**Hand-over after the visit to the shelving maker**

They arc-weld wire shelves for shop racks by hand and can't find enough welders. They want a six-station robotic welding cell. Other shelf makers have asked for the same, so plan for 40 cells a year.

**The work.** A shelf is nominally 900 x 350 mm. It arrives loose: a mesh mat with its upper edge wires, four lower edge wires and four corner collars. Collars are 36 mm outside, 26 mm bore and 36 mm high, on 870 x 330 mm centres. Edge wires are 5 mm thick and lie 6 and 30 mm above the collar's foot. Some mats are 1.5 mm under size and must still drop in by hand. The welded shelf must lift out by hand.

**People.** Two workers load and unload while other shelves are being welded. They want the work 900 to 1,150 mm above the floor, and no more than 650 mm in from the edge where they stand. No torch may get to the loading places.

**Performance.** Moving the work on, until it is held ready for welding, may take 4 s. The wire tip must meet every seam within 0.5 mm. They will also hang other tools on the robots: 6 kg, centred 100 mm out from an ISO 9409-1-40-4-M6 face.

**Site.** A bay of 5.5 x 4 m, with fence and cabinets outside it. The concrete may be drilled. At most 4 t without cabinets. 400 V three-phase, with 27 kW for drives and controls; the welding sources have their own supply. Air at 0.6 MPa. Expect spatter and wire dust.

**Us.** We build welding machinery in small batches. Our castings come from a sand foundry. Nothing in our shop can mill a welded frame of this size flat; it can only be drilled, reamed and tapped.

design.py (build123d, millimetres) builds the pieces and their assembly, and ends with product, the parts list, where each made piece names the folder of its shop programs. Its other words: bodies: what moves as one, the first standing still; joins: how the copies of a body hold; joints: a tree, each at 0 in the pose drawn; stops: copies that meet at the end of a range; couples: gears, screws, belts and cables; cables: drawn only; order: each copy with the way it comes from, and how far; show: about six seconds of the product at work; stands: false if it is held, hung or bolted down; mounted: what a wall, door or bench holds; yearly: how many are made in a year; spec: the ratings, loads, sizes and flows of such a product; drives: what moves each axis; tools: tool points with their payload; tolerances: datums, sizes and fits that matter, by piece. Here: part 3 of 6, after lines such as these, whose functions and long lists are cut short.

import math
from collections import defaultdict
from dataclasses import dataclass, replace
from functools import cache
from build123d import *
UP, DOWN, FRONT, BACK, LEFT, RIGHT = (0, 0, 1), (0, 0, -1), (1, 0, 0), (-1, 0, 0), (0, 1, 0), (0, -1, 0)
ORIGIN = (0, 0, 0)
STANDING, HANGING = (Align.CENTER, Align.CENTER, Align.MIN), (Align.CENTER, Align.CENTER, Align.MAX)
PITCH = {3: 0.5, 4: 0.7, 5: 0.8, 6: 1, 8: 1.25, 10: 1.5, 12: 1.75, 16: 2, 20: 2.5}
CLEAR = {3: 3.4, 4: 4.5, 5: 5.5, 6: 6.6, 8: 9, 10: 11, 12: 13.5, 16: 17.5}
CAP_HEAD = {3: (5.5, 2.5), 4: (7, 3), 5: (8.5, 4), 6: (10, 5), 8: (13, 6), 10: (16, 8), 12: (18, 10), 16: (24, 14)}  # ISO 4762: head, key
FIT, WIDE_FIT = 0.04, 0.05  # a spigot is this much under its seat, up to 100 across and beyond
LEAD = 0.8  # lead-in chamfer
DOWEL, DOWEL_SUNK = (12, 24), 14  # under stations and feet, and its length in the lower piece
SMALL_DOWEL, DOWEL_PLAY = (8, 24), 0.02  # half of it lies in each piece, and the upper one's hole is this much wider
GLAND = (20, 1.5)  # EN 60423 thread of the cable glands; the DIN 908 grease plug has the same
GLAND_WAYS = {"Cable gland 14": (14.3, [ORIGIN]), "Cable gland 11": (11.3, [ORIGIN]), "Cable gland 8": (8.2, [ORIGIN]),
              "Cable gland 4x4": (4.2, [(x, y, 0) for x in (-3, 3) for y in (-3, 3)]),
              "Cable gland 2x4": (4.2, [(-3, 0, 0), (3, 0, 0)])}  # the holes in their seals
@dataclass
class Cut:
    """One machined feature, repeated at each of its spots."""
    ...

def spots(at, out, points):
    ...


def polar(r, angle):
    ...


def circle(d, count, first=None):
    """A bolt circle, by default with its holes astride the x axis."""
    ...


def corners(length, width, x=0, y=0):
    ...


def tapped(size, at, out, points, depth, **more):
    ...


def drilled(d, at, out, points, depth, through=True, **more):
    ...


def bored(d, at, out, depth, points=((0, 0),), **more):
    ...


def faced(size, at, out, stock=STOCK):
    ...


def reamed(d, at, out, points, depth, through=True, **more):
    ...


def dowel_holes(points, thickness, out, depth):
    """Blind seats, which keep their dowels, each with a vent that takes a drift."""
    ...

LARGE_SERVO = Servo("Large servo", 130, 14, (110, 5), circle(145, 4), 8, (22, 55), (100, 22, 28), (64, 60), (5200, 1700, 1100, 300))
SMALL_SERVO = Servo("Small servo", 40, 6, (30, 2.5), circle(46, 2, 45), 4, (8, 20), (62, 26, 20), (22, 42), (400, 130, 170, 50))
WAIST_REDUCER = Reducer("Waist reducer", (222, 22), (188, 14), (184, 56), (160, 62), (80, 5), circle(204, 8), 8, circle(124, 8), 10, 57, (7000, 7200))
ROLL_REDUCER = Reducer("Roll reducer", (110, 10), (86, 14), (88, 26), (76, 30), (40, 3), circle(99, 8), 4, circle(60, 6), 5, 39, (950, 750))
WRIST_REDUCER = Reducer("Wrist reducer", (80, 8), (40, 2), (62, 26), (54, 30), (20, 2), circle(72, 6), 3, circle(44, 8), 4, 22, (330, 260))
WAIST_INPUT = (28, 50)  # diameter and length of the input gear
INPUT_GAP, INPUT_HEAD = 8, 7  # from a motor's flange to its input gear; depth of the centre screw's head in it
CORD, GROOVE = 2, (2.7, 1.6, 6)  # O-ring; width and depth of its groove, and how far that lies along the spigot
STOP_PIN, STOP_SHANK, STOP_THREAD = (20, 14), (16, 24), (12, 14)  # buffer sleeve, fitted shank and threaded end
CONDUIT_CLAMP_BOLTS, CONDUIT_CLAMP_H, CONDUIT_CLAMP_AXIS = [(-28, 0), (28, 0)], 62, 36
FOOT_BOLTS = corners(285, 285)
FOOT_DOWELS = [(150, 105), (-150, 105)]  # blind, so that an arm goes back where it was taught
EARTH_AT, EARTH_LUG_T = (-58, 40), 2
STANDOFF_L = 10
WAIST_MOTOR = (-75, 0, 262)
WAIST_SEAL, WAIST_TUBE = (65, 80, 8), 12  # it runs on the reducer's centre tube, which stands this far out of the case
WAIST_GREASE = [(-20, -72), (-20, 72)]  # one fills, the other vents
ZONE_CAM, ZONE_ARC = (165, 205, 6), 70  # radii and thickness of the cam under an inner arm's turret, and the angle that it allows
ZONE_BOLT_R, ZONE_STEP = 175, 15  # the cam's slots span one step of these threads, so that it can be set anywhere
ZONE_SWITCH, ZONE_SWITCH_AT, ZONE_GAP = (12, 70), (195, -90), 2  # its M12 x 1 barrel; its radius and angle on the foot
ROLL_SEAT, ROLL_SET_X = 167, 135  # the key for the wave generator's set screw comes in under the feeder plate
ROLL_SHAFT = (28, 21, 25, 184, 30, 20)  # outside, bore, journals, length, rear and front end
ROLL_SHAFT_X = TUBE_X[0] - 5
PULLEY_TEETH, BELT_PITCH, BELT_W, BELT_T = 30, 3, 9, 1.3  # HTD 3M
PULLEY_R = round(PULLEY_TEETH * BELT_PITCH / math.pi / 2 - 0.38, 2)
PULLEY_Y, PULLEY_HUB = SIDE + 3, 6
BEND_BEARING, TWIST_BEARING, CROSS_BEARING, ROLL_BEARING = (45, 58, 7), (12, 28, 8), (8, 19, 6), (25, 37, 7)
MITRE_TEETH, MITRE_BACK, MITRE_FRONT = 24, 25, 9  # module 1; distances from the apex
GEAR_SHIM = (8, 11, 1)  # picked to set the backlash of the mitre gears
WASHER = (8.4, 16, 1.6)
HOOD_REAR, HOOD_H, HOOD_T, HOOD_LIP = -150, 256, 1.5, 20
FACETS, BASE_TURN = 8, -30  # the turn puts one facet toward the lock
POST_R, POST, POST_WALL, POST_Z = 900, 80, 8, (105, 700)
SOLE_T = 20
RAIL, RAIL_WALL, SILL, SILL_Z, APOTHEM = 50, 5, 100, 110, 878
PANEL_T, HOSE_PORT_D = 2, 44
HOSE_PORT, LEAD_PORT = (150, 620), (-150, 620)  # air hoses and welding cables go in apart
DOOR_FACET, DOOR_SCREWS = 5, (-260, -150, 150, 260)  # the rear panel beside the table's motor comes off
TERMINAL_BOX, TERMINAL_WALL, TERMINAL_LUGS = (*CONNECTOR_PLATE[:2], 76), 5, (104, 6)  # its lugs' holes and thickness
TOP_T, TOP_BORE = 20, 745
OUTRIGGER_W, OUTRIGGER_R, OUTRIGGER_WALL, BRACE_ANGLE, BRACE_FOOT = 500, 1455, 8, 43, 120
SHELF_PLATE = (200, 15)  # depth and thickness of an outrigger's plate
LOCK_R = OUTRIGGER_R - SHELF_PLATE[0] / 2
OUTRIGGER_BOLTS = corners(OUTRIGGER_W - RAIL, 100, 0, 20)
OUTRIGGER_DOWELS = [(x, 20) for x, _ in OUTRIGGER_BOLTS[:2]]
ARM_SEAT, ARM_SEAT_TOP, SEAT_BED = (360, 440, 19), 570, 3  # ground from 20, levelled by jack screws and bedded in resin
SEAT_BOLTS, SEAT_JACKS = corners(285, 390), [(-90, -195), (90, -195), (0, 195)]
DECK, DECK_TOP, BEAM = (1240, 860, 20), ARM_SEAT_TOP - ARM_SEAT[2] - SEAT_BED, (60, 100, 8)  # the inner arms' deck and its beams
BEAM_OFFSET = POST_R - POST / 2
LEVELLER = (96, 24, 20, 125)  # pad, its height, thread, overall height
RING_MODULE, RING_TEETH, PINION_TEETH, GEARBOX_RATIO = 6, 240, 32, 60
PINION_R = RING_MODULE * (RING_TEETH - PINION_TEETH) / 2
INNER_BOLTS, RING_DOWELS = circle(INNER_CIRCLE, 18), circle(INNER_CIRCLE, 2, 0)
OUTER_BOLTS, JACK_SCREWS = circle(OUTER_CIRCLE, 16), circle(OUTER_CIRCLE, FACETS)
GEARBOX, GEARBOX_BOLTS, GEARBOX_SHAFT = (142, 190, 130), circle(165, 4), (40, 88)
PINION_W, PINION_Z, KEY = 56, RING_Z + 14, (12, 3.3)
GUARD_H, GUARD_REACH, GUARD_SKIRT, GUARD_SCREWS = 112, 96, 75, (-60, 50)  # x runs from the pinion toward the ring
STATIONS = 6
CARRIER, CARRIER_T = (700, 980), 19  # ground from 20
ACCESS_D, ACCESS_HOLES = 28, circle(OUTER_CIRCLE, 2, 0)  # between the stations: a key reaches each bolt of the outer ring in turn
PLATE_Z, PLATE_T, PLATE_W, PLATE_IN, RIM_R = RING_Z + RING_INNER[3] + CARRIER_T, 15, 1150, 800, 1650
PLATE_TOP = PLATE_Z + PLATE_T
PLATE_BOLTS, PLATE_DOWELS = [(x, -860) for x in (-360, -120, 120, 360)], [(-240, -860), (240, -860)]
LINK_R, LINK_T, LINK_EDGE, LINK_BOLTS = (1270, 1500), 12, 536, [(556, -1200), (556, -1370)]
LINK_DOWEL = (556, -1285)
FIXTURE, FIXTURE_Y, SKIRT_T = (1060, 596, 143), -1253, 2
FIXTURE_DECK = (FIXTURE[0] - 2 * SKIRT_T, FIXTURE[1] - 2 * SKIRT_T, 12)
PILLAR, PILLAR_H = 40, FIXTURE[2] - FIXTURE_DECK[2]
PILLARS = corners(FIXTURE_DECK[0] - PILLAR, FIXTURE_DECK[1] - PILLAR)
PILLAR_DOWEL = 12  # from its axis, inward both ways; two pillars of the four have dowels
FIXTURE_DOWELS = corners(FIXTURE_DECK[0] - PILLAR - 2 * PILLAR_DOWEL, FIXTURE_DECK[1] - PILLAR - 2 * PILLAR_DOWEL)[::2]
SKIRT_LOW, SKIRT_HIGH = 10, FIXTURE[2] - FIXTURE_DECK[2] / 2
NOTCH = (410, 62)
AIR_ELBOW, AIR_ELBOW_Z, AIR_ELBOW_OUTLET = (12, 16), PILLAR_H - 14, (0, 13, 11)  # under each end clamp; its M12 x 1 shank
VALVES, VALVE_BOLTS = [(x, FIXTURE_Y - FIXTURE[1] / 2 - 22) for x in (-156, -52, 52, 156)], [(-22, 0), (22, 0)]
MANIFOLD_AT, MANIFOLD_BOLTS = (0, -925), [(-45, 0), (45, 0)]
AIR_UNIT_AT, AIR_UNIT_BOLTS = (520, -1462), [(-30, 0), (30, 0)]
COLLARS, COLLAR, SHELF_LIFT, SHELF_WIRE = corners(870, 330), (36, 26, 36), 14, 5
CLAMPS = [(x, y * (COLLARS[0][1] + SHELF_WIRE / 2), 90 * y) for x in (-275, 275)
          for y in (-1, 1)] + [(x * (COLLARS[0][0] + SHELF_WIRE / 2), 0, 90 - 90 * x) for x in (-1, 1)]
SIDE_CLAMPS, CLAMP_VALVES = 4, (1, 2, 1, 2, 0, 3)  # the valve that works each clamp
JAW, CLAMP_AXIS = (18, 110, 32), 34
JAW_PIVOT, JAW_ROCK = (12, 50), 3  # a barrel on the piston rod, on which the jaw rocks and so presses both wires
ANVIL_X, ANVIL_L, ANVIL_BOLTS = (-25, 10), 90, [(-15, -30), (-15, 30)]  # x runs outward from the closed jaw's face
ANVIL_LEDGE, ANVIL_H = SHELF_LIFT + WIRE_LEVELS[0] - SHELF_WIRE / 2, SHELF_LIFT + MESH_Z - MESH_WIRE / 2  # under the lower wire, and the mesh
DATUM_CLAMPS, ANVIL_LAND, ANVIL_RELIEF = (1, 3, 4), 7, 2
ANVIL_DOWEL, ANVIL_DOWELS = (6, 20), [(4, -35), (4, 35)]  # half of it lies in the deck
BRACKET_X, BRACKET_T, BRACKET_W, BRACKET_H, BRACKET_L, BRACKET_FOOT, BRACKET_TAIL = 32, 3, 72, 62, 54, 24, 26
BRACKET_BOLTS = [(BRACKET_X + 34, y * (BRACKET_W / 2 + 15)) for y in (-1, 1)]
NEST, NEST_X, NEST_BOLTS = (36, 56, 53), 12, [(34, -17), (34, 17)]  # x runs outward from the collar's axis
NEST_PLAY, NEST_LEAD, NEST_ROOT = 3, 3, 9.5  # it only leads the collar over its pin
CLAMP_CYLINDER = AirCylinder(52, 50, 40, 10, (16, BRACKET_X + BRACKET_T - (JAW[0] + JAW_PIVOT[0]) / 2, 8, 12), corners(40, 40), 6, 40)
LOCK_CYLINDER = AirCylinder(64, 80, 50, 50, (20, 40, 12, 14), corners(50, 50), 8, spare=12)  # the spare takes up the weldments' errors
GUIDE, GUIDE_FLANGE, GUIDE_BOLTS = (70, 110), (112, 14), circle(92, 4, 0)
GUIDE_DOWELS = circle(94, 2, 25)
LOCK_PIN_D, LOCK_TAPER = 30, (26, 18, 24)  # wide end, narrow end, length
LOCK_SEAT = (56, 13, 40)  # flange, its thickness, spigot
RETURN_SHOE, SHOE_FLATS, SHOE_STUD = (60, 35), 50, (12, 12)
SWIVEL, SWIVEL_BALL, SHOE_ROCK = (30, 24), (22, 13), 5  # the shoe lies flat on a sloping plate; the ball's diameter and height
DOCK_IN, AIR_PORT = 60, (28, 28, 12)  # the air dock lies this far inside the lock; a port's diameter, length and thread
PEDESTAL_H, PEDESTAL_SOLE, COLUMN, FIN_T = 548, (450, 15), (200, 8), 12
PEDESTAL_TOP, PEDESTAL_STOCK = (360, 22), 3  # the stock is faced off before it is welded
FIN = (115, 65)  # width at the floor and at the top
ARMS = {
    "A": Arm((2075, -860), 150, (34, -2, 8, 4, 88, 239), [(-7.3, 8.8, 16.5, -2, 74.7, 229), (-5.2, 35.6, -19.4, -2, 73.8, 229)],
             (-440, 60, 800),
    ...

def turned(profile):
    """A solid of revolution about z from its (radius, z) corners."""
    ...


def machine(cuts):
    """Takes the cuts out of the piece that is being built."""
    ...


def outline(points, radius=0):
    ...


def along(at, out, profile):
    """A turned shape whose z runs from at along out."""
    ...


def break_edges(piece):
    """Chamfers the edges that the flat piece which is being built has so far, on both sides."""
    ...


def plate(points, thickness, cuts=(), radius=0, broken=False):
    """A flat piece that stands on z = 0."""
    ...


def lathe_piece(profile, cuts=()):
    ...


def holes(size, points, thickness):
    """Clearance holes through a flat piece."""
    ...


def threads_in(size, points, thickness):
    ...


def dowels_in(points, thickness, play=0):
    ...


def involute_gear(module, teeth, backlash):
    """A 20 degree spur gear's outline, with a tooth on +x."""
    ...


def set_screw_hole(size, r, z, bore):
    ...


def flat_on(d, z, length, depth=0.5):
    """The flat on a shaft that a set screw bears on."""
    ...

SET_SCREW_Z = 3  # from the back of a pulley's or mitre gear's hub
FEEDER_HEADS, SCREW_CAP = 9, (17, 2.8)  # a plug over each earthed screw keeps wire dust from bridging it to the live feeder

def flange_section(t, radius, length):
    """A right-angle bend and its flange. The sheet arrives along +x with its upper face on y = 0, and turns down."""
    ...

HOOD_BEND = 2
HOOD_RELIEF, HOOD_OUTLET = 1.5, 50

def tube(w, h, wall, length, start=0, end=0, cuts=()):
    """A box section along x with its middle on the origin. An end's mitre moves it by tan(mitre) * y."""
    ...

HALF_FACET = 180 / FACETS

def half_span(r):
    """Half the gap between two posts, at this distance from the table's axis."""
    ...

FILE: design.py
BRACE_RISE = POST_Z[1] - RAIL - BRACE_FOOT - RAIL / 2 / math.cos(math.radians(BRACE_ANGLE))
ARM_TUBE = OUTRIGGER_R - RAIL / 2 - APOTHEM
OUTRIGGER_THREADS = [(LOCK_R - v - APOTHEM - ARM_TUBE / 2, 0) for _, v in OUTRIGGER_BOLTS[1:3]]
# width, height, wall, length on the axis, mitres
TUBES = {
    "post": (POST, POST, POST_WALL, POST_Z[1] - POST_Z[0]),
    "top rail": (RAIL, RAIL, RAIL_WALL, 2 * half_span(APOTHEM - RAIL / 2), HALF_FACET, -HALF_FACET),
    "sill": (RAIL, SILL, RAIL_WALL, 2 * half_span(APOTHEM - RAIL / 2), HALF_FACET, -HALF_FACET),
    "left arm": (RAIL, RAIL, OUTRIGGER_WALL, ARM_TUBE, 0, 45),
    "right arm": (RAIL, RAIL, OUTRIGGER_WALL, ARM_TUBE, 0, -45),
    "end": (RAIL, RAIL, OUTRIGGER_WALL, OUTRIGGER_W - RAIL, 45, -45),
    "brace": (RAIL, RAIL, RAIL_WALL, BRACE_RISE / math.sin(math.radians(BRACE_ANGLE)), BRACE_ANGLE, BRACE_ANGLE - 90),
    "beam": (*BEAM, 2 * polar(BEAM_OFFSET, HALF_FACET)[0], HALF_FACET, -HALF_FACET),
    "column": (COLUMN[0], COLUMN[0], COLUMN[1], PEDESTAL_H - PEDESTAL_SOLE[1] - PEDESTAL_TOP[1]),
}
OUTRIGGER_ARM_CUTS = [tapped(8, (0, 0, RAIL / 2), UP, OUTRIGGER_THREADS, OUTRIGGER_WALL, through=True),
                      reamed(SMALL_DOWEL[0], (LOCK_R - OUTRIGGER_DOWELS[0][1] - APOTHEM - ARM_TUBE / 2, 0, RAIL / 2), UP, [(0, 0)], OUTRIGGER_WALL)]
DOOR_THREADS = tapped(6, (0, -RAIL / 2, 0), RIGHT, [(x, 0) for x in DOOR_SCREWS], RAIL_WALL, through=True)
TERMINAL_BOLTS = [(-TERMINAL_LUGS[0], 0), (TERMINAL_LUGS[0], 0)]
DOOR_SILL_CUTS = [DOOR_THREADS, tapped(6, (0, 0, SILL / 2), UP, TERMINAL_BOLTS, RAIL_WALL, through=True)]


def make_post():
    return tube(*TUBES["post"])


def make_top_rail():
    return tube(*TUBES["top rail"])


def make_sill():
    return tube(*TUBES["sill"])


def make_door_rail():
    return tube(*TUBES["top rail"], [DOOR_THREADS])


def make_door_sill():
    return tube(*TUBES["sill"], DOOR_SILL_CUTS)


def make_left_outrigger_arm():
    return tube(*TUBES["left arm"], OUTRIGGER_ARM_CUTS)


def make_right_outrigger_arm():
    return tube(*TUBES["right arm"], OUTRIGGER_ARM_CUTS)


def make_outrigger_end():
    return tube(*TUBES["end"])


def make_brace():
    return tube(*TUBES["brace"])


def make_deck_beam():
    return tube(*TUBES["beam"])


def make_column():
    return tube(*TUBES["column"])


PANEL = corners(2 * half_span(APOTHEM), POST_Z[1] - SILL_Z, 0, (POST_Z[1] + SILL_Z) / 2)
GEARBOX_AT = (-PINION_R, 0)
TOP_APOTHEM, TOP_LUG = APOTHEM + PANEL_T, 112


def under_feet(points):
    """Points of the inner arms' feet, as the base sees them."""
    places = [Rot(0, 0, -BASE_TURN) * Pos(arm.at) * Rot(0, 0, arm.turn) for arm in (ARMS["C"], ARMS["D"])]
    return [tuple((at * Pos(*p)).position)[:2] for at in places for p in points]


def shifted(points, at):
    return [(at[0] + x, at[1] + y) for x, y in points]


def outrigger_holes(at):
    """The plate's own screws, and the mounting of a cylinder at this place."""
    t = SHELF_PLATE[1]
    return [holes(8, OUTRIGGER_BOLTS, t), holes(LOCK_CYLINDER.screw, shifted(LOCK_CYLINDER.bolts, at), t),
            drilled(LOCK_PIN_D + 4, (0, 0, t), UP, [at], t), dowels_in(OUTRIGGER_DOWELS, t, DOWEL_PLAY)]


# The zone switch's bracket stands on the deck, with the switch's axis on its origin and x outward from the arm
ZONE_BRACKET, ZONE_BRACKET_X, ZONE_BRACKET_BOLTS = (40, 4, 210), (-14, 32, 66), [(54, -11), (54, 11)]  # x of its nose, web and toe
ZONE_PLACE = Rot(0, 0, ZONE_SWITCH_AT[1]) * Pos(ZONE_SWITCH_AT[0], 0, DECK_TOP - ARM_SEAT_TOP)
ZONE_THREADS = [tuple((ZONE_PLACE * Pos(*p)).position)[:2] for p in ZONE_BRACKET_BOLTS]

# corners, thickness, cuts, corner radius
PLATES = {
    "panel": (PANEL, PANEL_T, [], 0),
    "post sole": (corners(POST, POST), SOLE_T, [threads_in(LEVELLER[2], [(0, 0)], SOLE_T)], POST_WALL + 1),
    "arm deck": (corners(DECK[1], DECK[0]), DECK[2],
                 [threads_in(size, under_feet(points), DECK[2]) for size, points in ((16, SEAT_BOLTS), (10, SEAT_JACKS), (6, ZONE_THREADS))], 60),
    "arm seat": (corners(*ARM_SEAT[:2]), ARM_SEAT[2],
                 [holes(16, SEAT_BOLTS, ARM_SEAT[2]), threads_in(16, FOOT_BOLTS, ARM_SEAT[2]), *dowel_holes(FOOT_DOWELS, ARM_SEAT[2], UP, DOWEL_SUNK)], 10),
    "outrigger plate": (corners(OUTRIGGER_W, SHELF_PLATE[0]), SHELF_PLATE[1],
                        [*outrigger_holes((0, 0)), threads_in(8, GUIDE_BOLTS, SHELF_PLATE[1]), dowels_in(GUIDE_DOWELS, SHELF_PLATE[1])], 5),
    "dock plate": (corners(OUTRIGGER_W, SHELF_PLATE[0]), SHELF_PLATE[1], outrigger_holes((0, DOCK_IN)), 5),
    "pedestal sole": (corners(PEDESTAL_SOLE[0], PEDESTAL_SOLE[0]), PEDESTAL_SOLE[1],
                      [holes(16, corners(380, 380), PEDESTAL_SOLE[1]), drilled(40, (0, 0, PEDESTAL_SOLE[1]), UP, [(0, 0)], PEDESTAL_SOLE[1])], 10),
    "pedestal top": (corners(PEDESTAL_TOP[0], PEDESTAL_TOP[0]), PEDESTAL_TOP[1],
                     [threads_in(16, FOOT_BOLTS, PEDESTAL_TOP[1]), *dowel_holes(FOOT_DOWELS, PEDESTAL_TOP[1], UP, DOWEL_SUNK)], 10),
    "fin": ([(0, 0), (FIN[0], 0), (FIN[1], TUBES["column"][3]), (0, TUBES["column"][3])], FIN_T, [], 0),
}


def make_panel():
    return plate(*PLATES["panel"], broken=True)


def make_outrigger_panel():
    brace_cut = RAIL / math.cos(math.radians(BRACE_ANGLE))
    with BuildPart() as piece:
        add(plate(PANEL, PANEL_T))
        with BuildSketch():
            for z, height in ((POST_Z[1], 2 * RAIL), (BRACE_FOOT + brace_cut / 2, brace_cut + 4)):
                with Locations((0, z)):
                    with GridLocations(OUTRIGGER_W - RAIL, 1, 2, 1):
                        Rectangle(RAIL + 2, height + 2)
        extrude(amount=PANEL_T, mode=Mode.SUBTRACT)
        break_edges(piece)
        machine([drilled(HOSE_PORT_D, (0, 0, PANEL_T), UP, [HOSE_PORT, LEAD_PORT], PANEL_T)])
    return piece.part


DOOR_HOLES = holes(6, [(x, z) for x in DOOR_SCREWS for z in (SILL_Z + SILL / 2, POST_Z[1] - RAIL / 2)], PANEL_T)


def make_door():  # it lifts off past the terminal box and its plugs
    (l, top), w, notch = (PANEL[0][0] - 4, POST_Z[1] - 2), TERMINAL_BOX[0] / 2 + 2, SILL_Z + SILL + TERMINAL_BOX[1] + 2
    return plate([(-l, SILL_Z), (-w, SILL_Z), (-w, notch), (w, notch), (w, SILL_Z), (l, SILL_Z), (l, top), (-l, top)], PANEL_T, [DOOR_HOLES], 3,
                 broken=True)


def make_post_sole():
    return plate(*PLATES["post sole"])


def make_arm_deck():
    return plate(*PLATES["arm deck"])


def make_arm_seat():
    return plate(*PLATES["arm seat"])


def make_zone_cam():
    """It lies astride +x. The switch sees it while the waist is in its zone, so that a lost cam stops the arm too."""
    (inner, outer, t), half = ZONE_CAM, ZONE_ARC / 2
    with BuildPart() as piece:
        with BuildSketch():
            with BuildLine():
                for r in (inner, outer):
                    CenterArc((0, 0), r, -half, ZONE_ARC)
                for a in (-half, half):
                    Line(polar(inner, a), polar(outer, a))
            make_face()
            for a in (-1.5 * ZONE_STEP, 0.5 * ZONE_STEP):
                SlotArc(Edge.make_three_point_arc(*[polar(ZONE_BOLT_R, a + k * ZONE_STEP / 2) for k in range(3)]), CLEAR[5], mode=Mode.SUBTRACT)
        extrude(amount=t, dir=UP)
    return piece.part


ZONE_BRACKET_CUTS = [holes(6, ZONE_BRACKET_BOLTS, ZONE_BRACKET[1]), drilled(ZONE_SWITCH[0] + 0.5, (0, 0, ZONE_BRACKET[2]), UP, [(0, 0)], ZONE_BRACKET[1])]


def make_zone_bracket():
    (width, t, h), (nose, web, toe) = ZONE_BRACKET, ZONE_BRACKET_X
    with BuildPart() as piece:
        with BuildSketch(Plane.XZ) as section:
            Polygon((nose, h), (nose, h - t), (web, h - t), (web, 0), (toe, 0), (toe, t), (web + t, t), (web + t, h), align=None)
            fillet(section.vertices().filter_by(lambda v: nose < v.X < toe and 0 < v.Y < h), t)
            fillet(section.vertices().filter_by(lambda v: nose < v.X < toe and not 1 < v.Y < h - 1), 2 * t)
        extrude(amount=width / 2, both=True)
        machine(ZONE_BRACKET_CUTS)
    return piece.part


def make_outrigger_plate():
    return plate(*PLATES["outrigger plate"], broken=True)


def make_dock_plate():
    return plate(*PLATES["dock plate"], broken=True)


def make_pedestal_sole():
    return plate(*PLATES["pedestal sole"], broken=True)


def make_pedestal_top():
    with BuildPart() as piece:
        add(plate(*PLATES["pedestal top"]))
        break_edges(piece)
    return piece.part


def make_fin():
    return plate(*PLATES["fin"], broken=True)


TOP_PLATE_CUTS = [
    threads_in(16, OUTER_BOLTS, TOP_T),
    drilled(CLEAR[12], (*GEARBOX_AT, TOP_T), UP, GEARBOX_BOLTS, TOP_T),
    drilled(GEARBOX[2] + 0.5, (*GEARBOX_AT, TOP_T), UP, [(0, 0)], TOP_T),
    threads_in(10, JACK_SCREWS, TOP_T),
]
GUARD_THREADS = [Cut("tap", way, [Vector(GEARBOX_AT[0] - x, way[1] * TOP_LUG, TOP_T / 2) for x in GUARD_SCREWS], 5, 12) for way in (LEFT, RIGHT)]


def make_top_plate():
    with BuildPart() as piece:
        with BuildSketch() as plan:
            RegularPolygon(TOP_APOTHEM, FACETS, major_radius=False, rotation=HALF_FACET)
            Circle(TOP_BORE, mode=Mode.SUBTRACT)
            with Locations((GEARBOX_AT[0] - 60, 0)):
                RectangleRounded(2 * TOP_LUG + 120, 2 * TOP_LUG, 30)
            fillet(plan.vertices().filter_by(lambda v: abs(math.hypot(v.X, v.Y) - TOP_BORE) < 0.01 and v.X < 0), 20)
        extrude(amount=TOP_T)
        break_edges(piece)
        machine(TOP_PLATE_CUTS + GUARD_THREADS)
    return piece.part


GUARD_TOP = (-TOP_LUG, GUARD_REACH, TOP_LUG - HOOD_BEND)  # inner, outer and side edge of the flat roof

def make_pinion_guard():  # its roof reaches under the carrier ring, over the mesh
    inner, outer, side = GUARD_TOP
    skirt = GUARD_SKIRT - inner - HOOD_RELIEF
    with BuildPart() as piece:
        with Locations(((inner + outer) / 2, 0, GUARD_H)):
            Box(outer - inner, 2 * side, HOOD_T, align=HANGING)
        for at, out, width in (((inner, 0), BACK, 2 * (side - HOOD_RELIEF)), *[((GUARD_SKIRT - skirt / 2, way[1] * side), way, skirt) for way in (LEFT, RIGHT)]):
            plane = Plane((*at, GUARD_H), x_dir=out, z_dir=Vector(out).cross(Vector(UP)))
            extrude(plane * flange_section(HOOD_T, HOOD_BEND, GUARD_H), amount=width / 2, both=True)
        machine([Cut("drill", way, [Vector(x, way[1] * (TOP_LUG + HOOD_T), TOP_T / 2) for x in GUARD_SCREWS], CLEAR[5], HOOD_T) for way in (LEFT, RIGHT)])
    return piece.part


PINION_PROFILE = [(GEARBOX_SHAFT[0] / 2 + 1, 0), (RING_MODULE * (PINION_TEETH + 2) / 2, 0), (RING_MODULE * (PINION_TEETH + 2) / 2, PINION_W),
                  (GEARBOX_SHAFT[0] / 2 + 1, PINION_W), (GEARBOX_SHAFT[0] / 2, PINION_W - 1), (GEARBOX_SHAFT[0] / 2, 1)]
RING_BACKLASH = 0.3


def make_table_pinion():
    with BuildPart() as piece:
        add(turned(PINION_PROFILE))
        extrude(involute_gear(RING_MODULE, PINION_TEETH, RING_BACKLASH), amount=PINION_W, dir=UP, mode=Mode.INTERSECT)
        Box(GEARBOX_SHAFT[0] / 2 + KEY[1], KEY[0], PINION_W, align=(Align.MIN, Align.CENTER, Align.MIN), mode=Mode.SUBTRACT)
    return piece.part


def lock_guide_profile():
    (d, h), (flange, t), r = GUIDE, GUIDE_FLANGE, LOCK_PIN_D / 2
    return [(r + 2, 0), (flange / 2, 0), (flange / 2, t - 1), (flange / 2 - 1, t), (d / 2, t), (d / 2, h - 2), (d / 2 - 2, h), (r + 1, h), (r, h - 1),
            (r, 27), (r + 2, 25)]


LOCK_GUIDE_CUTS = [holes(8, GUIDE_BOLTS, GUIDE_FLANGE[1]), drilled(14, ORIGIN, DOWN, LOCK_CYLINDER.bolts, 9, through=False),
                   dowels_in(GUIDE_DOWELS, GUIDE_FLANGE[1], DOWEL_PLAY)]


def make_lock_guide():
    return lathe_piece(lock_guide_profile(), LOCK_GUIDE_CUTS)


LOCK_PIN_L = PLATE_TOP - LOCK_SEAT[1] - POST_Z[1] - LOCK_CYLINDER.rod[1] - 2  # up to the root of its nose


def lock_pin_profile():
    r, (wide, narrow, length) = (LOCK_PIN_D - 0.04) / 2, LOCK_TAPER
    return [(0, 0), (r - 1, 0), (r, 1), (r, LOCK_PIN_L - 1), (r - 1, LOCK_PIN_L), (wide / 2, LOCK_PIN_L), (narrow / 2, LOCK_PIN_L + length),
            (0, LOCK_PIN_L + length)]


ROD_THREAD = tapped(LOCK_CYLINDER.rod[2], ORIGIN, DOWN, [(0, 0)], 18)


def tommy_hole(d, r, z):
    """A cross hole for the bar that tightens a round piece."""
    return drilled(d, (r, 0, z), FRONT, [(0, 0)], 2 * r, stock=0.5)


LOCK_PIN_HOLE = tommy_hole(6, LOCK_PIN_D / 2, 36)


def make_lock_pin():
    return lathe_piece(lock_pin_profile(), [ROD_THREAD, LOCK_PIN_HOLE])


def lock_seat_profile():
    (flange, t, spigot), (wide, narrow, length) = LOCK_SEAT, LOCK_TAPER
    slope, top, r = (wide - narrow) / 2 / length, t + LINK_T, spigot / 2 + 0.03
    return [(wide / 2 - 2 * slope, 0), (flange / 2 - 1, 0), (flange / 2, 1), (flange / 2, t), (r + 0.6, t), (r + 0.15, t + 0.15), (r, t + 0.6),
            (r, top - 1), (r - 1, top), (wide / 2 - (top + 2) * slope, top)]


def make_lock_seat():
    return turned(lock_seat_profile())


INSULATOR = (30, PLATE_Z - POST_Z[1] - LOCK_CYLINDER.rod[1] - SWIVEL[1] - RETURN_SHOE[1])
INSULATOR_CUTS = [threads_in(SHOE_STUD[0], [(0, 0)], INSULATOR[1])]  # the two studs in it end 10 apart


def rod_profile(d, length):
    return [(0, 0), (d / 2 - 1, 0), (d / 2, 1), (d / 2, length - 1), (d / 2 - 1, length), (0, length)]


def make_shoe_insulator():  # keeps the welding return off the cylinder and the base
    return lathe_piece(rod_profile(*INSULATOR), INSULATOR_CUTS)


def stud_profile(d, length):
    """A threaded stud under z = 0, with its relief."""
    neck = d / 2 - 0.72 * PITCH[d]
    return [(0, -length), (d / 2 - 1, -length), (d / 2, 1 - length), (d / 2, -3), (neck, -3), (neck, 0)]


def return_shoe_profile():
    r, h = RETURN_SHOE[0] / 2, RETURN_SHOE[1]
    return [*stud_profile(*SHOE_STUD), (r, 0), (r, h - 2), (r - 2, h), (0, h)]


SHOE_LUGS = {way: Vector(way) * SHOE_FLATS / 2 + (0, 0, RETURN_SHOE[1] / 2 - 2) for way in (FRONT, BACK)}
RETURN_SHOE_CUTS = {way: {"flat": faced((RETURN_SHOE[0] - 20, RETURN_SHOE[1] + 8), at, way, (RETURN_SHOE[0] - SHOE_FLATS) / 2),
                          "lug": tapped(8, at, way, [(0, 0)], 15)} for way, at in SHOE_LUGS.items()}


def make_return_shoe():  # takes two welders' current past the slewing ring, each by a lug of its own
    return lathe_piece(return_shoe_profile(), [cut for side in RETURN_SHOE_CUTS.values() for cut in side.values()])


# ================================================================ table and fixtures
def all_stations(points):
    return [tuple((Rot(0, 0, 360 * k / STATIONS) * Pos(*p)).position)[:2] for k in range(STATIONS) for p in points]


CARRIER_CUTS = [holes(16, INNER_BOLTS, CARRIER_T), threads_in(12, all_stations(PLATE_BOLTS), CARRIER_T),
                *dowel_holes(all_stations(PLATE_DOWELS), CARRIER_T, UP, DOWEL_SUNK),
                *dowel_holes(RING_DOWELS, CARRIER_T, DOWN, DOWEL[1] - DOWEL_SUNK + 0.5), drilled(ACCESS_D, (0, 0, CARRIER_T), UP, ACCESS_HOLES, CARRIER_T)]


def make_carrier_ring():
    with BuildPart() as piece:
        with BuildSketch():
            Circle(CARRIER[1])
            Circle(CARRIER[0], mode=Mode.SUBTRACT)
            with Locations((0, -PINION_R)):  # the pinion lifts out through this bay
                Circle(PINION_PROFILE[1][0] + 4, mode=Mode.SUBTRACT)
        extrude(amount=CARRIER_T)
        machine(CARRIER_CUTS)
        break_edges(piece)
    return piece.part


AIR_HOLE = (AIR_UNIT_AT[0] - 110, AIR_UNIT_AT[1] + 10)
STATION_PLATE_CUTS = [
    holes(12, PLATE_BOLTS, PLATE_T),
    *dowel_holes(PLATE_DOWELS, PLATE_T, DOWN, DOWEL[1] - DOWEL_SUNK + 0.5),
    holes(10, shifted(PILLARS, (0, FIXTURE_Y)), PLATE_T),
    threads_in(10, [(side * x, y) for x, y in LINK_BOLTS for side in (-1, 1)], PLATE_T),
    threads_in(5, [p for at in VALVES for p in shifted(VALVE_BOLTS, at)] + shifted(MANIFOLD_BOLTS, MANIFOLD_AT) + shifted(AIR_UNIT_BOLTS,
        AIR_UNIT_AT), PLATE_T),
    drilled(24, (0, 0, PLATE_T), UP, [AIR_HOLE], PLATE_T),
    dowels_in([*shifted(FIXTURE_DOWELS, (0, FIXTURE_Y)), *[(side * LINK_DOWEL[0], LINK_DOWEL[1]) for side in (-1, 1)]], PLATE_T),
]


def make_station_plate():
    half, slope = PLATE_W / 2, math.tan(math.radians(180 / STATIONS))
    rim = (half, -math.sqrt(RIM_R**2 - half**2))
    side = [rim, (half, -(half + 2) / slope), (PLATE_IN * slope - 2, -PLATE_IN)]
    with BuildPart() as piece:
        with BuildSketch():
            with BuildLine():
                Polyline(*side, *[(-x, y) for x, y in reversed(side)])
                ThreePointArc((-rim[0], rim[1]), (0, -RIM_R), rim)
            make_face()
        extrude(amount=PLATE_T, dir=UP)
        machine(STATION_PLATE_CUTS)
        break_edges(piece)
    return piece.part


def link_outline():
    turn = math.radians(180 / STATIONS)
    side = [((r * math.sin(turn) - LINK_EDGE) / math.cos(turn), -r) for r in LINK_R]
    return [*[(-x, y) for x, y in side], *reversed(side)]


def on_link(points):
    """Points of the two neighbouring station plates, as their link sees them."""
    return [(side * p.X, p.Y) for p in ((Rot(0, 0, -180 / STATIONS) * Pos(*b)).position for b in points) for side in (-1, 1)]


LINK_HOLES, LINK_DOWELS = on_link(LINK_BOLTS), on_link([LINK_DOWEL])
LINK_PLATE_CUTS = [
    holes(10, LINK_HOLES, LINK_T),
    dowels_in(LINK_DOWELS, LINK_T, DOWEL_PLAY),  # finished in place, with the lock pin in its seat and the station set to a master shelf
    threads_in(AIR_PORT[2], [(0, DOCK_IN - LOCK_R)], LINK_T),
    bored(LOCK_SEAT[2], (0, -LOCK_R, 0), DOWN, LINK_T, cored=LOCK_SEAT[2] - 3, lead=LEAD, through=True),
]


def make_link_plate():
    return plate(link_outline(), LINK_T, LINK_PLATE_CUTS, 5, broken=True)


PILLAR_CUTS = [
    tapped(10, ORIGIN, DOWN, [(0, 0)], 20),
    tapped(10, (0, 0, PILLAR_H), UP, [(0, 0)], 20),
    *[tapped(5, Vector(way) * PILLAR / 2 + (0, 0, SKIRT_LOW), way, [(0, 0)], 10) for way in (FRONT, LEFT)],
    *[reamed(SMALL_DOWEL[0] + play, (-PILLAR_DOWEL, -PILLAR_DOWEL, z), way, [(0, 0)], SMALL_DOWEL[1] / 2 + spare, through=False)
      for z, way, play, spare in ((0, DOWN, DOWEL_PLAY, 1), (PILLAR_H, UP, 0, 0))],
]


def make_pillar():
    return plate(corners(PILLAR, PILLAR), PILLAR_H, PILLAR_CUTS)


CLAMP_HOSE, COLLAR_PIN_THREAD = (70, 82), (8, 12)
CLAMP_PLACES = [Pos(x, y) * Rot(0, 0, turn) for x, y, turn in CLAMPS]
NEST_PLACES = [Pos(x, y) * Rot(0, 0, 90 - math.copysign(90, x) + math.copysign(45, x * y)) for x, y in COLLARS]
SKIRT_LONG, SKIRT_SHORT = [(25 - half, 0, half - 25) for half in PILLARS[0]]


def on_deck(places, points):
    return [tuple((at * Pos(*p)).position)[:2] for at in places for p in points]


FIXTURE_DECK_CUTS = {
    "pillars": holes(10, PILLARS, FIXTURE_DECK[2]),
    "brackets": threads_in(6, on_deck(CLAMP_PLACES, BRACKET_BOLTS), FIXTURE_DECK[2]),
    "dowel": dowels_in(FIXTURE_DOWELS[:1], FIXTURE_DECK[2], DOWEL_PLAY),
    "anvil dowels": reamed(ANVIL_DOWEL[0], (0, 0, FIXTURE_DECK[2]), UP, on_deck(CLAMP_PLACES, ANVIL_DOWELS), FIXTURE_DECK[2]),
    "anvils": threads_in(6, on_deck(CLAMP_PLACES, ANVIL_BOLTS), FIXTURE_DECK[2]),
    "nests": threads_in(6, on_deck(NEST_PLACES, NEST_BOLTS), FIXTURE_DECK[2]),
    "pins": threads_in(COLLAR_PIN_THREAD[0], COLLARS, FIXTURE_DECK[2]),
    "hoses": drilled(14, (0, 0, FIXTURE_DECK[2]), UP, on_deck(CLAMP_PLACES[:SIDE_CLAMPS], [CLAMP_HOSE]), FIXTURE_DECK[2]),
    **{way: tapped(5, Vector(way) * FIXTURE_DECK[1] / 2 + (0, 0, FIXTURE_DECK[2] / 2), way, [(x, 0) for x in SKIRT_LONG], 10)
       for way in (LEFT, RIGHT)},
    **{way: tapped(5, Vector(way) * FIXTURE_DECK[0] / 2 + (0, 0, FIXTURE_DECK[2] / 2), way, [(y, 0) for y in SKIRT_SHORT], 10)
       for way in (FRONT, BACK)},
}


DOWEL_FLOAT = 1.5


def dowel_slot():
    """The second dowel only clocks the deck: it floats along the line between the two."""
    x, y = FIXTURE_DOWELS[1]
    with BuildSketch() as slot:
        with Locations((x, y)):
            SlotCenterToCenter(2 * DOWEL_FLOAT, SMALL_DOWEL[0] + 2 * DOWEL_PLAY, rotation=math.degrees(math.atan2(y, x)))
    return slot.sketch


def fixture_deck_blank():
    with BuildPart() as blank:
        add(plate(corners(*FIXTURE_DECK[:2]), FIXTURE_DECK[2], FIXTURE_DECK_CUTS))
        break_edges(blank)
    return blank.part


def make_fixture_deck():
    with BuildPart() as piece:
        add(fixture_deck_blank())
        extrude(dowel_slot(), amount=FIXTURE_DECK[2], dir=UP, mode=Mode.SUBTRACT)
    return piece.part


def skirt_holes(upper, pillar):
    return [(x, SKIRT_HIGH) for x in upper] + [(-pillar, SKIRT_LOW), (pillar, SKIRT_LOW)]


def notched_skirt(width, height):
    l, h = FIXTURE[0] / 2, FIXTURE[2]
    return [(-l, 0), (-width / 2, 0), (-width / 2, height), (width / 2, height), (width / 2, 0), (l, 0), (l, h), (-l, h)]


LONG_SKIRT_HOLES, END_SKIRT_HOLES = skirt_holes(SKIRT_LONG, PILLARS[0][0]), skirt_holes(SKIRT_SHORT, PILLARS[0][1])
SKIRTS = {
    "front": (notched_skirt(*NOTCH), SKIRT_T, [holes(5, LONG_SKIRT_HOLES, SKIRT_T)]),
    "inner": (notched_skirt(70, 36), SKIRT_T, [holes(5, LONG_SKIRT_HOLES, SKIRT_T)]),
    "end": (corners(FIXTURE_DECK[1], FIXTURE[2], 0, FIXTURE[2] / 2), SKIRT_T,
            [holes(5, END_SKIRT_HOLES, SKIRT_T), drilled(AIR_ELBOW[0] + 0.5, (0, AIR_ELBOW_Z, SKIRT_T), UP, [(0, 0)], SKIRT_T)]),
}


def make_front_skirt():
    return plate(*SKIRTS["front"], broken=True)


def make_inner_skirt():
    return plate(*SKIRTS["inner"], broken=True)


def make_end_skirt():
    return plate(*SKIRTS["end"], broken=True)


BRACKET_BEND, BRACKET_HEEL, BRACKET_ROD_HOLE = 3, 14, 18  # the heel lies between the front and the foot's start


def make_clamp_bracket():
    t, r, w, x0 = BRACKET_T, BRACKET_BEND, BRACKET_W / 2, BRACKET_X
    bend, x1, x2 = t + r, BRACKET_X + BRACKET_HEEL, BRACKET_X + BRACKET_L
    cheek = [(x0 + bend, bend + 2), (x1, bend + 2), (x1, bend), (x2, bend), (x2, BRACKET_TAIL), (x1 + 6, BRACKET_H), (x0 + bend, BRACKET_H)]
    with BuildPart() as piece:
        with Locations((x0, 0, bend + 2)):
            Box(t, w - bend, BRACKET_H - bend - 2, align=(Align.MIN, Align.MIN, Align.MIN))
        corner = Plane((x0, w - bend, bend + 2), x_dir=LEFT, z_dir=UP)
        extrude(corner * flange_section(t, r, bend + 1), amount=BRACKET_H - bend - 2, dir=UP)
        extrude(Plane.XZ.offset(-w) * outline(cheek), amount=t, dir=RIGHT)
        foot = Plane((x1, w - t, bend), x_dir=DOWN, z_dir=BACK)
        extrude(foot * flange_section(t, r, BRACKET_FOOT + t), amount=x2 - x1, dir=FRONT)
        mirror(about=Plane.XZ)
        machine([
            holes(6, BRACKET_BOLTS, t),
            drilled(BRACKET_ROD_HOLE, (x0, 0, CLAMP_AXIS), BACK, [(0, 0)], t),
            drilled(CLEAR[CLAMP_CYLINDER.screw], (x0, 0, CLAMP_AXIS), BACK, CLAMP_CYLINDER.bolts[::2], t),
        ])
    return piece.part


JAW_CUTS = [drilled(CLAMP_CYLINDER.rod[0] + 1, (0, 0, JAW[0]), UP, [(0, 0)], JAW[0]),
            Cut("blind", FRONT, [Vector(JAW[1] / 2, 0, JAW[0] / 2)], JAW_PIVOT[0] + 0.2, (JAW[1] + JAW_PIVOT[1]) / 2 + 0.5)]


def make_clamp_jaw():
    return plate(corners(*JAW[1:]), JAW[0], JAW_CUTS)


PIVOT_THREAD = tapped(CLAMP_CYLINDER.rod[2], (0, 0, JAW_PIVOT[0] / 2), UP, [(0, 0)], JAW_PIVOT[0], through=True)


def make_jaw_pivot():
    with BuildPart() as piece:
        Cylinder(JAW_PIVOT[0] / 2, JAW_PIVOT[1], rotation=(0, 90, 0))
        machine([PIVOT_THREAD])
    return piece.part


ANVIL_GRIP, ANVIL_LEAD = 20, 1
ANVIL_CUTS = {
    "heads": drilled(11, (0, 0, ANVIL_H), UP, ANVIL_BOLTS, ANVIL_H - ANVIL_GRIP, through=False),
    "screws": holes(6, ANVIL_BOLTS, ANVIL_GRIP),
    "dowels": reamed(ANVIL_DOWEL[0] + DOWEL_PLAY, ORIGIN, DOWN, ANVIL_DOWELS, ANVIL_LEDGE),
}


def anvil(relief):
    """Stands inside the edge wires, opposite a jaw. The loose lower wire lies on its ledge, and the mat's mesh on its top."""
    (x0, x1), face, land = ANVIL_X, -SHELF_WIRE, ANVIL_LEDGE + ANVIL_LAND
    back = face - relief
    step = [(face, land), (back, land)] if relief else []
    with BuildPart() as piece:
        with BuildSketch(Plane.XZ):
            Polygon((x0, 0), (x1, 0), (x1, ANVIL_LEDGE), (face, ANVIL_LEDGE), *step, (back, ANVIL_H - ANVIL_LEAD), (back - ANVIL_LEAD, ANVIL_H),
                    (x0, ANVIL_H), align=None)
        extrude(amount=ANVIL_L / 2, both=True)
        machine(ANVIL_CUTS)
    return piece.part


def make_datum_anvil():
    return anvil(0)


def make_clamp_anvil():
    return anvil(ANVIL_RELIEF)


def nest_outline():
    (length, width, _), r = NEST, COLLAR[0] / 2 + NEST_PLAY
    apex, x1 = r * math.sqrt(2), NEST_X + length
    half = [(x1, width / 2), (NEST_X + 4, width / 2), (NEST_X, width / 2 - 4), (NEST_X, apex - NEST_X)]
    return [*[(x, -y) for x, y in reversed(half)], *half, (apex, 0)]


def nest_sketch():
    with BuildSketch() as plan:
        Polygon(*nest_outline(), align=None)
        fillet(plan.vertices().filter_by(lambda v: abs(v.Y) < 1), NEST_ROOT)
    return plan.sketch


def nest_vee(wider):
    """The room between the nest's two flanks."""
    apex = (COLLAR[0] / 2 + NEST_PLAY + wider) * math.sqrt(2)
    with BuildSketch() as vee:
        Polygon((0, -apex), (apex, 0), (0, apex), align=None)
        fillet(vee.vertices().filter_by(lambda v: abs(v.Y) < 1), NEST_ROOT + wider)
    return vee.sketch


NEST_CUTS = [drilled(11, (0, 0, NEST[2]), UP, NEST_BOLTS, NEST[2] - 20, through=False), holes(6, NEST_BOLTS, 20)]


def make_corner_nest():
    with BuildPart() as piece:
        extrude(nest_sketch(), amount=NEST[2], dir=UP)
        with BuildSketch(Plane.XY.offset(NEST[2] - NEST_LEAD)):
            add(nest_vee(0))
        with BuildSketch(Plane.XY.offset(NEST[2])):
            add(nest_vee(NEST_LEAD))
        loft(ruled=True, mode=Mode.SUBTRACT)
        machine(NEST_CUTS)
    return piece.part


COLLAR_SEAT_R, COLLAR_LAND = 17, 5  # above its land the pin tapers, so that a welded shelf may tilt as it is lifted
COLLAR_PLAY = 0.5  # a side, for the welds' shrinkage
COLLAR_PIN_HOLE = tommy_hole(5, COLLAR_SEAT_R, SHELF_LIFT / 2)


def collar_pin_profile():
    r, rim = COLLAR[1] / 2 - COLLAR_PLAY, SHELF_LIFT + COLLAR[2]
    return [*stud_profile(*COLLAR_PIN_THREAD), (COLLAR_SEAT_R, 0), (COLLAR_SEAT_R, SHELF_LIFT), (r, SHELF_LIFT), (r, SHELF_LIFT + COLLAR_LAND),
            (r - 3.5, rim + 4), (r - 6, rim + 8), (0, rim + 8)]


def make_collar_pin():  # copper, so that spatter doesn't stick
    return lathe_piece(collar_pin_profile(), [COLLAR_PIN_HOLE])


# ================================================================ bought pieces
def screw(d, length, head, height, key):
    """A socket screw whose head bears on z = 0; the head is a profile from its rim to its crown."""
    with BuildPart() as piece:
        add(turned([(0, -length), (d / 2, -length), (d / 2, 0), *head, (0, height)]))
        with BuildSketch(Plane.XY.offset(height)):
            RegularPolygon(key / 2, 6, major_radius=False)
        extrude(amount=-0.55 * height, mode=Mode.SUBTRACT)
    return piece.part


def make_cap_screw(d, length):
    head, key = CAP_HEAD[d]
    return screw(d, length, [(head / 2, 0), (head / 2, d)], d, key)


def make_button_screw(d, length):
    return screw(d, length, [(0.95 * d, 0), (0.93 * d, 0.15 * d), (0.42 * d, 0.55 * d)], 0.55 * d, 0.6 * d)


def make_set_screw(d, length):
    with BuildPart() as piece:
        Cylinder(d / 2, length, align=HANGING)
        with BuildSketch():
            RegularPolygon(d / 4, 6, major_radius=False)
        extrude(amount=-d / 2, mode=Mode.SUBTRACT)
    return piece.part


def hexagon(key, z, height):
    with BuildPart() as piece:
        with BuildSketch(Plane.XY.offset(z)):
            RegularPolygon(key / 2, 6, major_radius=False)
        extrude(amount=height)
    return piece.part


def hollow(bore, outside, start, end):
    return turned([(bore / 2, start), (outside / 2, start), (outside / 2, end), (bore / 2, end)])


def make_lock_nut():
    with BuildPart() as piece:
        add(hexagon(30, 0, 18))
        Cylinder(LEVELLER[2] / 2, 18, align=STANDING, mode=Mode.SUBTRACT)
    return piece.part


def make_dowel(d, length):
    return turned([(0, 0), (d / 2 - 0.5, 0), (d / 2, 1), (d / 2, length - 1), (d / 2 - 0.5, length), (0, length)])


def make_diamond_pin():
    """A p6 shank, and a g6 head that is relieved along x, so that it locates along y only."""
    (d, length), neck = DOWEL, DOWEL_SUNK
    shank, head = (d + 0.025) / 2, (d - 0.01) / 2
    with BuildPart() as piece:
        add(turned([(0, 0), (shank - 0.5, 0), (shank, 1), (shank, neck), (head, neck), (head, length - 1), (head - 0.5, length), (0, length)]))
        with BuildSketch(Plane.XY.offset(neck)):
            Circle(7)
            Polygon((0, -8), (4.5, 0), (0, 8), (-4.5, 0), align=None, mode=Mode.SUBTRACT)
        extrude(amount=length, mode=Mode.SUBTRACT)
    return piece.part


def make_port_plug():
    return make_set_screw(10, 10)


def make_earth_lug():
    with BuildPart() as piece:
        add(hollow(4.3, 9, 0, EARTH_LUG_T))
        with Locations((0, 10)):
            Box(4.5, 13, EARTH_LUG_T, align=STANDING)
        add(along((0, 8, 2.5), LEFT, [(0, 0), (2.5, 0), (2.5, 10), (0, 10)]))
    return piece.part


def make_washer():  # ISO 7089 M8
    return hollow(*WASHER[:2], 0, WASHER[2])


def make_standoff():
    return turned([(1.5, 0), (2.1, 0), (2.1, STANDOFF_L), (1.5, STANDOFF_L)])


def make_bearing_ring(size, outer):
    bore, outside, width = size
    split_d = bore + 0.32 * (outside - bore)
    return hollow(split_d + 0.2, outside, 0, width) if outer else hollow(bore, split_d, 0, width)


def make_o_ring(reducer):
    with BuildPart() as piece:
        Torus(reducer.spigot[0] / 2 - GROOVE[1] + CORD / 2, CORD / 2)
    return piece.part


def spigot_r(seat):
    return (seat - (FIT if seat <= 100 else WIDE_FIT)) / 2


def servo_plug(servo, z, d):
    r = servo.frame / 2
    return along((0, 0, z), RIGHT, [(0, 0.6 * r), (d / 2, 0.6 * r), (d / 2, r + 0.4 * d), (d / 3, r + 0.7 * d), (0, r + 0.7 * d)])


def servo_plugs(servo):
    """Heights and diameters of the power and the encoder plug."""
    stator, brake, encoder = servo.lengths
    return (-0.8 * stator, 0.24 * servo.frame), (-stator - brake - encoder / 2, min(0.18 * servo.frame, encoder - 6))


def make_servo_stator(servo):
    a, length, (spigot, lip), (rotor, stack) = servo.frame, servo.lengths[0], servo.spigot, servo.rotor
    relief = CAP_HEAD[servo.screw][0] / 2 + 1.5
    with BuildPart() as piece:
        with BuildSketch():
            RectangleRounded(a, a, a / 10)
        extrude(amount=-servo.flange)
        with BuildSketch():
            RegularPolygon(a / 2 - 0.5, 8, major_radius=False, rotation=22.5)
            if servo is LARGE_SERVO:
                with PolarLocations(a / 2, 4):
                    with GridLocations(1, 16, 1, 3):
                        Rectangle(9, 8, mode=Mode.SUBTRACT)
            with Locations(*servo.bolts):
                Circle(relief, mode=Mode.SUBTRACT)
        extrude(amount=-length)
        add(turned([(0, 0), (spigot_r(spigot), 0), (spigot_r(spigot), lip - 0.5), (spigot / 2 - 0.5, lip), (0, lip)]))
        add(servo_plug(servo, *servo_plugs(servo)[0]))
        middle, bore = -length / 2, servo.shaft[0] / 2 + 0.1
        add(turned([(0, lip), (bore, lip), (bore, middle + stack / 2 + 1), (rotor / 2 + 0.6, middle + stack / 2 + 1),
                    (rotor / 2 + 0.6, middle - stack / 2 - 1),
                    (bore, middle - stack / 2 - 1), (bore, -length), (0, -length)]), mode=Mode.SUBTRACT)
        machine([drilled(CLEAR[servo.screw], ORIGIN, UP, servo.bolts, servo.flange)])
    return piece.part


def shaft_key(d):
    """Width of the parallel key on a shaft, and how far it reaches from the axis."""
    return (6, d / 2 + 2.5) if d < 30 else (KEY[0], d / 2 + KEY[1] - 0.3)


def centre_thread(servo):
    return tapped(6, (0, 0, servo.shaft[1]), UP, [(0, 0)], 16)


def make_servo_rotor(servo):
    (d, reach), (rotor, stack), (stator, brake, _) = servo.shaft, servo.rotor, servo.lengths
    r, middle, tail = d / 2 - 0.005, -stator / 2, -stator - brake - 4
    with BuildPart() as piece:
        add(turned([(0, reach), (r - 0.5, reach), (r, reach - 0.5), (r, middle + stack / 2), (rotor / 2, middle + stack / 2),
                    (rotor / 2, middle - stack / 2), (r, middle - stack / 2), (r, tail), (0, tail)]))
        if servo is SMALL_SERVO:
            machine([flat_on(d, reach - 8, 16)])
        else:
            width, out = shaft_key(d)
            with Locations((0, 0, reach - 3)):
                Box(out, width, reach - INPUT_GAP - 6, align=(Align.MIN, Align.CENTER, Align.MAX))
            machine([centre_thread(servo)])
    return piece.part


def make_servo_brake(servo):
    stator, brake, _ = servo.lengths
    r = servo.frame / 2 - 1
    with BuildPart() as piece:
        add(hollow(servo.shaft[0] + 0.2, 2 * r, -stator - brake, -stator))
        chamfer(piece.edges().filter_by(GeomType.CIRCLE).group_by(Axis.Z)[0].sort_by(SortBy.RADIUS)[-1], r / 12)
        with BuildSketch(Plane.XY.offset(-stator)):
            with Locations(*servo.bolts):
                Circle(CAP_HEAD[servo.screw][0] / 2 + 1.5)
        extrude(amount=-brake, mode=Mode.SUBTRACT)
        if servo is LARGE_SERVO:  # heads of the tie bolts
            with Locations(*spots((0, 0, -stator - brake), DOWN, circle(104, 8))):
                Cylinder(4.5, 10)
    return piece.part


def make_servo_encoder(servo):
    stator, brake, _ = servo.lengths
    r, bore, top, end = 0.35 * servo.frame + 3, servo.shaft[0] / 2 + 0.1, -stator - brake, -sum(servo.lengths)
    with BuildPart() as piece:
        add(turned([(bore, top), (r - 3, top), (r - 3, end + r / 7), (0.86 * r - 3, end), (0, end), (0, top - 5), (bore, top - 5)]))
        add(servo_plug(replace(servo, frame=2 * r), *servo_plugs(servo)[1]))
    return piece.part


def make_reducer_case(reducer):
    (flange, t), (spigot, depth), (nose, end) = reducer.flange, reducer.spigot, reducer.nose
    s, inner = spigot_r(spigot), reducer.output[0] / 2 + 0.3
    back = {WAIST_REDUCER.name: (WAIST_SEAL[0] / 2 + 0.3, 22), ROLL_REDUCER.name: (reducer.bore / 2, 2),
            WRIST_REDUCER.name: (reducer.bore / 2, 8)}.get(reducer.name)
    wall = [(inner, back[1]), (back[0], back[1]), (back[0], -depth)] if back else [(inner, -depth)]
    width, deep, z = GROOVE
    groove = [(s, -z - width / 2), (spigot / 2 - deep, -z - width / 2), (spigot / 2 - deep, -z + width / 2),
              (s, -z + width / 2)] if spigot > 100 else []
    n = (nose - FIT) / 2
    with BuildPart() as piece:
        add(turned([(s - 0.5, -depth), (s, 0.5 - depth), *groove, (s, 0), (flange / 2, 0), (flange / 2, t), (n, t), (n, end - 0.5), (n - 0.5, end),
                    (inner, end), *wall]))
        machine([holes(reducer.case_screw, reducer.case_bolts, t)])
        if reducer is WAIST_REDUCER:
            machine([bored(WAIST_INPUT[0] + 2, (WAIST_MOTOR[0], 0, -depth), DOWN, 34), bored(12, (0, 0, -depth), DOWN, depth + 22, WAIST_GREASE)])
    return piece.part


def output_threads(reducer):
    return tapped(reducer.output_screw, (0, 0, reducer.output[1]), UP, reducer.output_bolts, 2.5 * reducer.output_screw)


def make_reducer_output(reducer):
    (d, face), (pilot, lip), depth = reducer.output, reducer.pilot, reducer.spigot[1]
    p, bore, tube_r, top = (pilot - FIT) / 2, reducer.bore / 2, WAIST_SEAL[0] / 2, -depth - WAIST_TUBE
    front = [(d / 2, face), (p, face), (p, face + lip - 0.5), (p - 0.5, face + lip)]
    inside = {
        WAIST_REDUCER.name: [(bore, face + lip), (bore, top + 1.5), (bore + 1.5, top), (tube_r - 1, top), (tube_r, top + 2), (tube_r, 22.3), (d / 2, 22.3)],
        ROLL_REDUCER.name: [(ROLL_SHAFT[1] / 2, face + lip), (ROLL_SHAFT[1] / 2, 24), (bore, 24), (bore, 2.3), (d / 2, 2.3)],
        WRIST_REDUCER.name: [(0, face + lip), (0, 18), (bore, 18), (bore, 8.3), (d / 2, 8.3)],
    }.get(reducer.name, [(0, face + lip), (0, 6), (bore, 6), (bore, -depth), (d / 2, -depth)])
    return lathe_piece(front + inside, [output_threads(reducer)])


def make_input_gear(servo, size):
    (d, length), (shaft, reach) = size, servo.shaft
    width, out = shaft_key(shaft)
    with BuildPart() as piece:
        add(turned([(shaft / 2, 0), (d / 2, 0), (d / 2, length), (0, length), (0, reach - INPUT_GAP), (shaft / 2, reach - INPUT_GAP)]))
        Box(out + 0.3, width, reach - INPUT_GAP, align=(Align.MIN, Align.CENTER, Align.MIN), mode=Mode.SUBTRACT)
        machine([holes(6, [(0, 0)], length), drilled(11, (0, 0, length), UP, [(0, 0)], INPUT_HEAD, through=False)])
    return piece.part


ROLL_HUB = ROLL_SHAFT_X + ROLL_SHAFT[3] - ROLL_SHAFT[5] - ROLL_SEAT  # where the wave generator's hub ends


def make_roll_wave_generator():
    r, j, bore, end = ROLL_REDUCER.bore / 2 - 0.5, ROLL_SHAFT[2] / 2, ROLL_SHAFT[1] / 2, ROLL_HUB + ROLL_SHAFT[5] + 1
    return lathe_piece([(j, ROLL_HUB), (r, ROLL_HUB), (r, 23), (bore, 23), (bore, end), (j, end)],
                       [set_screw_hole(4, r, ROLL_SET_X - ROLL_SEAT, 2 * j)])


def make_wrist_wave_generator():
    r, hub = SMALL_SERVO.shaft[0] / 2 - 0.005, WRIST_REDUCER.bore / 2 - 0.5
    return lathe_piece([(0, -20), (r - 0.5, -20), (r, -19.5), (r, -1), (hub, -1), (hub, 17), (0, 17)], [flat_on(2 * r + 0.01, -12, 16)])


def make_pulley():  # HTD 3M, 30 teeth
    r, hub, top = SMALL_SERVO.shaft[0] / 2, PULLEY_HUB, PULLEY_HUB + BELT_W + 2.6
    with BuildPart() as piece:
        add(turned([(r, 0), (9.5, 0), (9.5, hub), (16, hub), (16, hub + 1), (PULLEY_R, hub + 1), (PULLEY_R, top - 1), (16, top - 1), (16, top),
                    (r, top)]))
        with BuildSketch(Plane.XY.offset(hub + 1)):
            with PolarLocations(PULLEY_R, PULLEY_TEETH):
                Rectangle(2.2, 1.6)
        extrude(amount=top - hub - 2, mode=Mode.SUBTRACT)
        machine([set_screw_hole(4, 9.5, SET_SCREW_Z, 2 * r)])
    return piece.part


def make_belt(centres):
    with BuildPart() as piece:
        with BuildSketch():
            with Locations((-centres / 2, 0)):
                SlotCenterToCenter(centres, 2 * (PULLEY_R + BELT_T))
                SlotCenterToCenter(centres, 2 * PULLEY_R, mode=Mode.SUBTRACT)
        extrude(amount=BELT_W)
    return piece.part


def make_mitre_gear():
    """Its pitch cone's apex is the origin, and its hub lies toward +z."""
    r, c = MITRE_TEETH / 2, math.sqrt(0.5)
    virtual = r / c
    roll = lambda R: math.tan(a := math.acos(min(virtual * math.cos(math.radians(20)) / R, 1))) - a
    flank = []
    for rise in (-1.25, -0.5, 0.25, 1):
        half = ((math.pi / 4 - 0.07) / virtual + roll(virtual) - roll(virtual + rise)) / c
        flank.append(((r + rise * c) * r / (r - rise * c), math.degrees(half)))
    points = [polar(R, 360 * k / MITRE_TEETH + way * a) for k in range(MITRE_TEETH) for way in (-1, 1) for R, a in flank[::-way]]
    bore = CROSS_BEARING[0] / 2
    with BuildPart() as piece:
        for z in (MITRE_FRONT, r + 1):
            with BuildSketch(Plane.XY.offset(z)):
                Polygon(*[(x * z / r, y * z / r) for x, y in points], align=None)
        loft(ruled=True)
        add(turned([(0, 0), (2 * r, 0), (r - 2, r + 2), (0, r + 2)]), mode=Mode.INTERSECT)
        add(hollow(2 * bore, 19, r + 0.5, MITRE_BACK))
        Cylinder(bore, MITRE_BACK, align=STANDING, mode=Mode.SUBTRACT)
        machine([set_screw_hole(4, 9.5, MITRE_BACK - SET_SCREW_Z, 2 * bore)])
    return piece.part


def make_stop_pin():
    (d, length), (shank, depth), (thread, reach) = STOP_PIN, STOP_SHANK, STOP_THREAD
    r, end = (shank - 0.02) / 2, -depth - reach
    with BuildPart() as piece:
        add(turned([(0, end), (thread / 2, end), (thread / 2, -depth), (r, 2 - depth), (r, 0), (d / 2, 0), (d / 2, length - 1), (d / 2 - 1, length),
                    (0, length)]))
        add(hexagon(6, length - 5, 5), mode=Mode.SUBTRACT)
    return piece.part

def make_cable_gland(kind):
    (d, ways), r = GLAND_WAYS[kind], GLAND[0] / 2
    with BuildPart() as piece:
        add(hexagon(24, 0, 8))
        add(turned([(0, -8), (r, -8), (r, 0), (11, 8), (11, 25), (8.5, 30), (0, 30)]))
        with Locations(*ways):
            Cylinder(d / 2, 60, mode=Mode.SUBTRACT)
    return piece.part


def make_grease_plug():
    return screw(GLAND[0], 10, [(22, 0), (22, 3), (19, 6)], 6, 10)


def make_conduit_grommet(d):
    r = d / 2
    return turned([(r + 0.3, -14), (r + 1.5, -14), (r + 2.25, -12), (r + 2.25, 0), (r + 8, 0), (r + 6, 8), (r + 0.3, 12)])


def make_conduit_clamp(bore):
    """Its two legs stand on z = 0."""
    axis, span = CONDUIT_CLAMP_AXIS, 2 * CONDUIT_CLAMP_BOLTS[1][0]
    with BuildPart() as piece:
        with BuildSketch(Plane.XY.offset(CONDUIT_CLAMP_H)):
            SlotCenterToCenter(span, 11)
        extrude(amount=-2 * (CONDUIT_CLAMP_H - axis))
        with Locations(*CONDUIT_CLAMP_BOLTS):
            Cylinder(5, axis, align=STANDING)
        machine([holes(5, CONDUIT_CLAMP_BOLTS, CONDUIT_CLAMP_H), drilled(bore, (0, 6, axis), LEFT, [(0, 0)], 12)])
    return piece.part


def make_lip_seal(shaft, seat, width):
    """Its back lies on z = 0."""
    r, R = shaft / 2, seat / 2 + 0.15
    return turned([(r + 1, 0), (R, 0), (R, width), (R - 1.5, width), (R - 1.5, 2), (r + 2, 2), (r + 2, width - 1), (r + 1, width - 1), (r - 0.3, width - 2.5),
                   (r + 1, width - 4)])


def make_gear_shim():
    return hollow(GEAR_SHIM[0], GEAR_SHIM[1], 0, GEAR_SHIM[2])


def make_screw_cap():
    r, t = SCREW_CAP[0] / 2 + 0.2, SCREW_CAP[1]
    return turned([(0, -t), (r - 0.7, -t), (r, 1 - t), (r, 0), (0, 0)])


def make_access_plug():
    r = ACCESS_D / 2 + 0.3
    return turned([(0, -8), (r - 1, -8), (r, -6), (r, 0), (r + 3, 0), (r + 2, 2), (0, 2)])
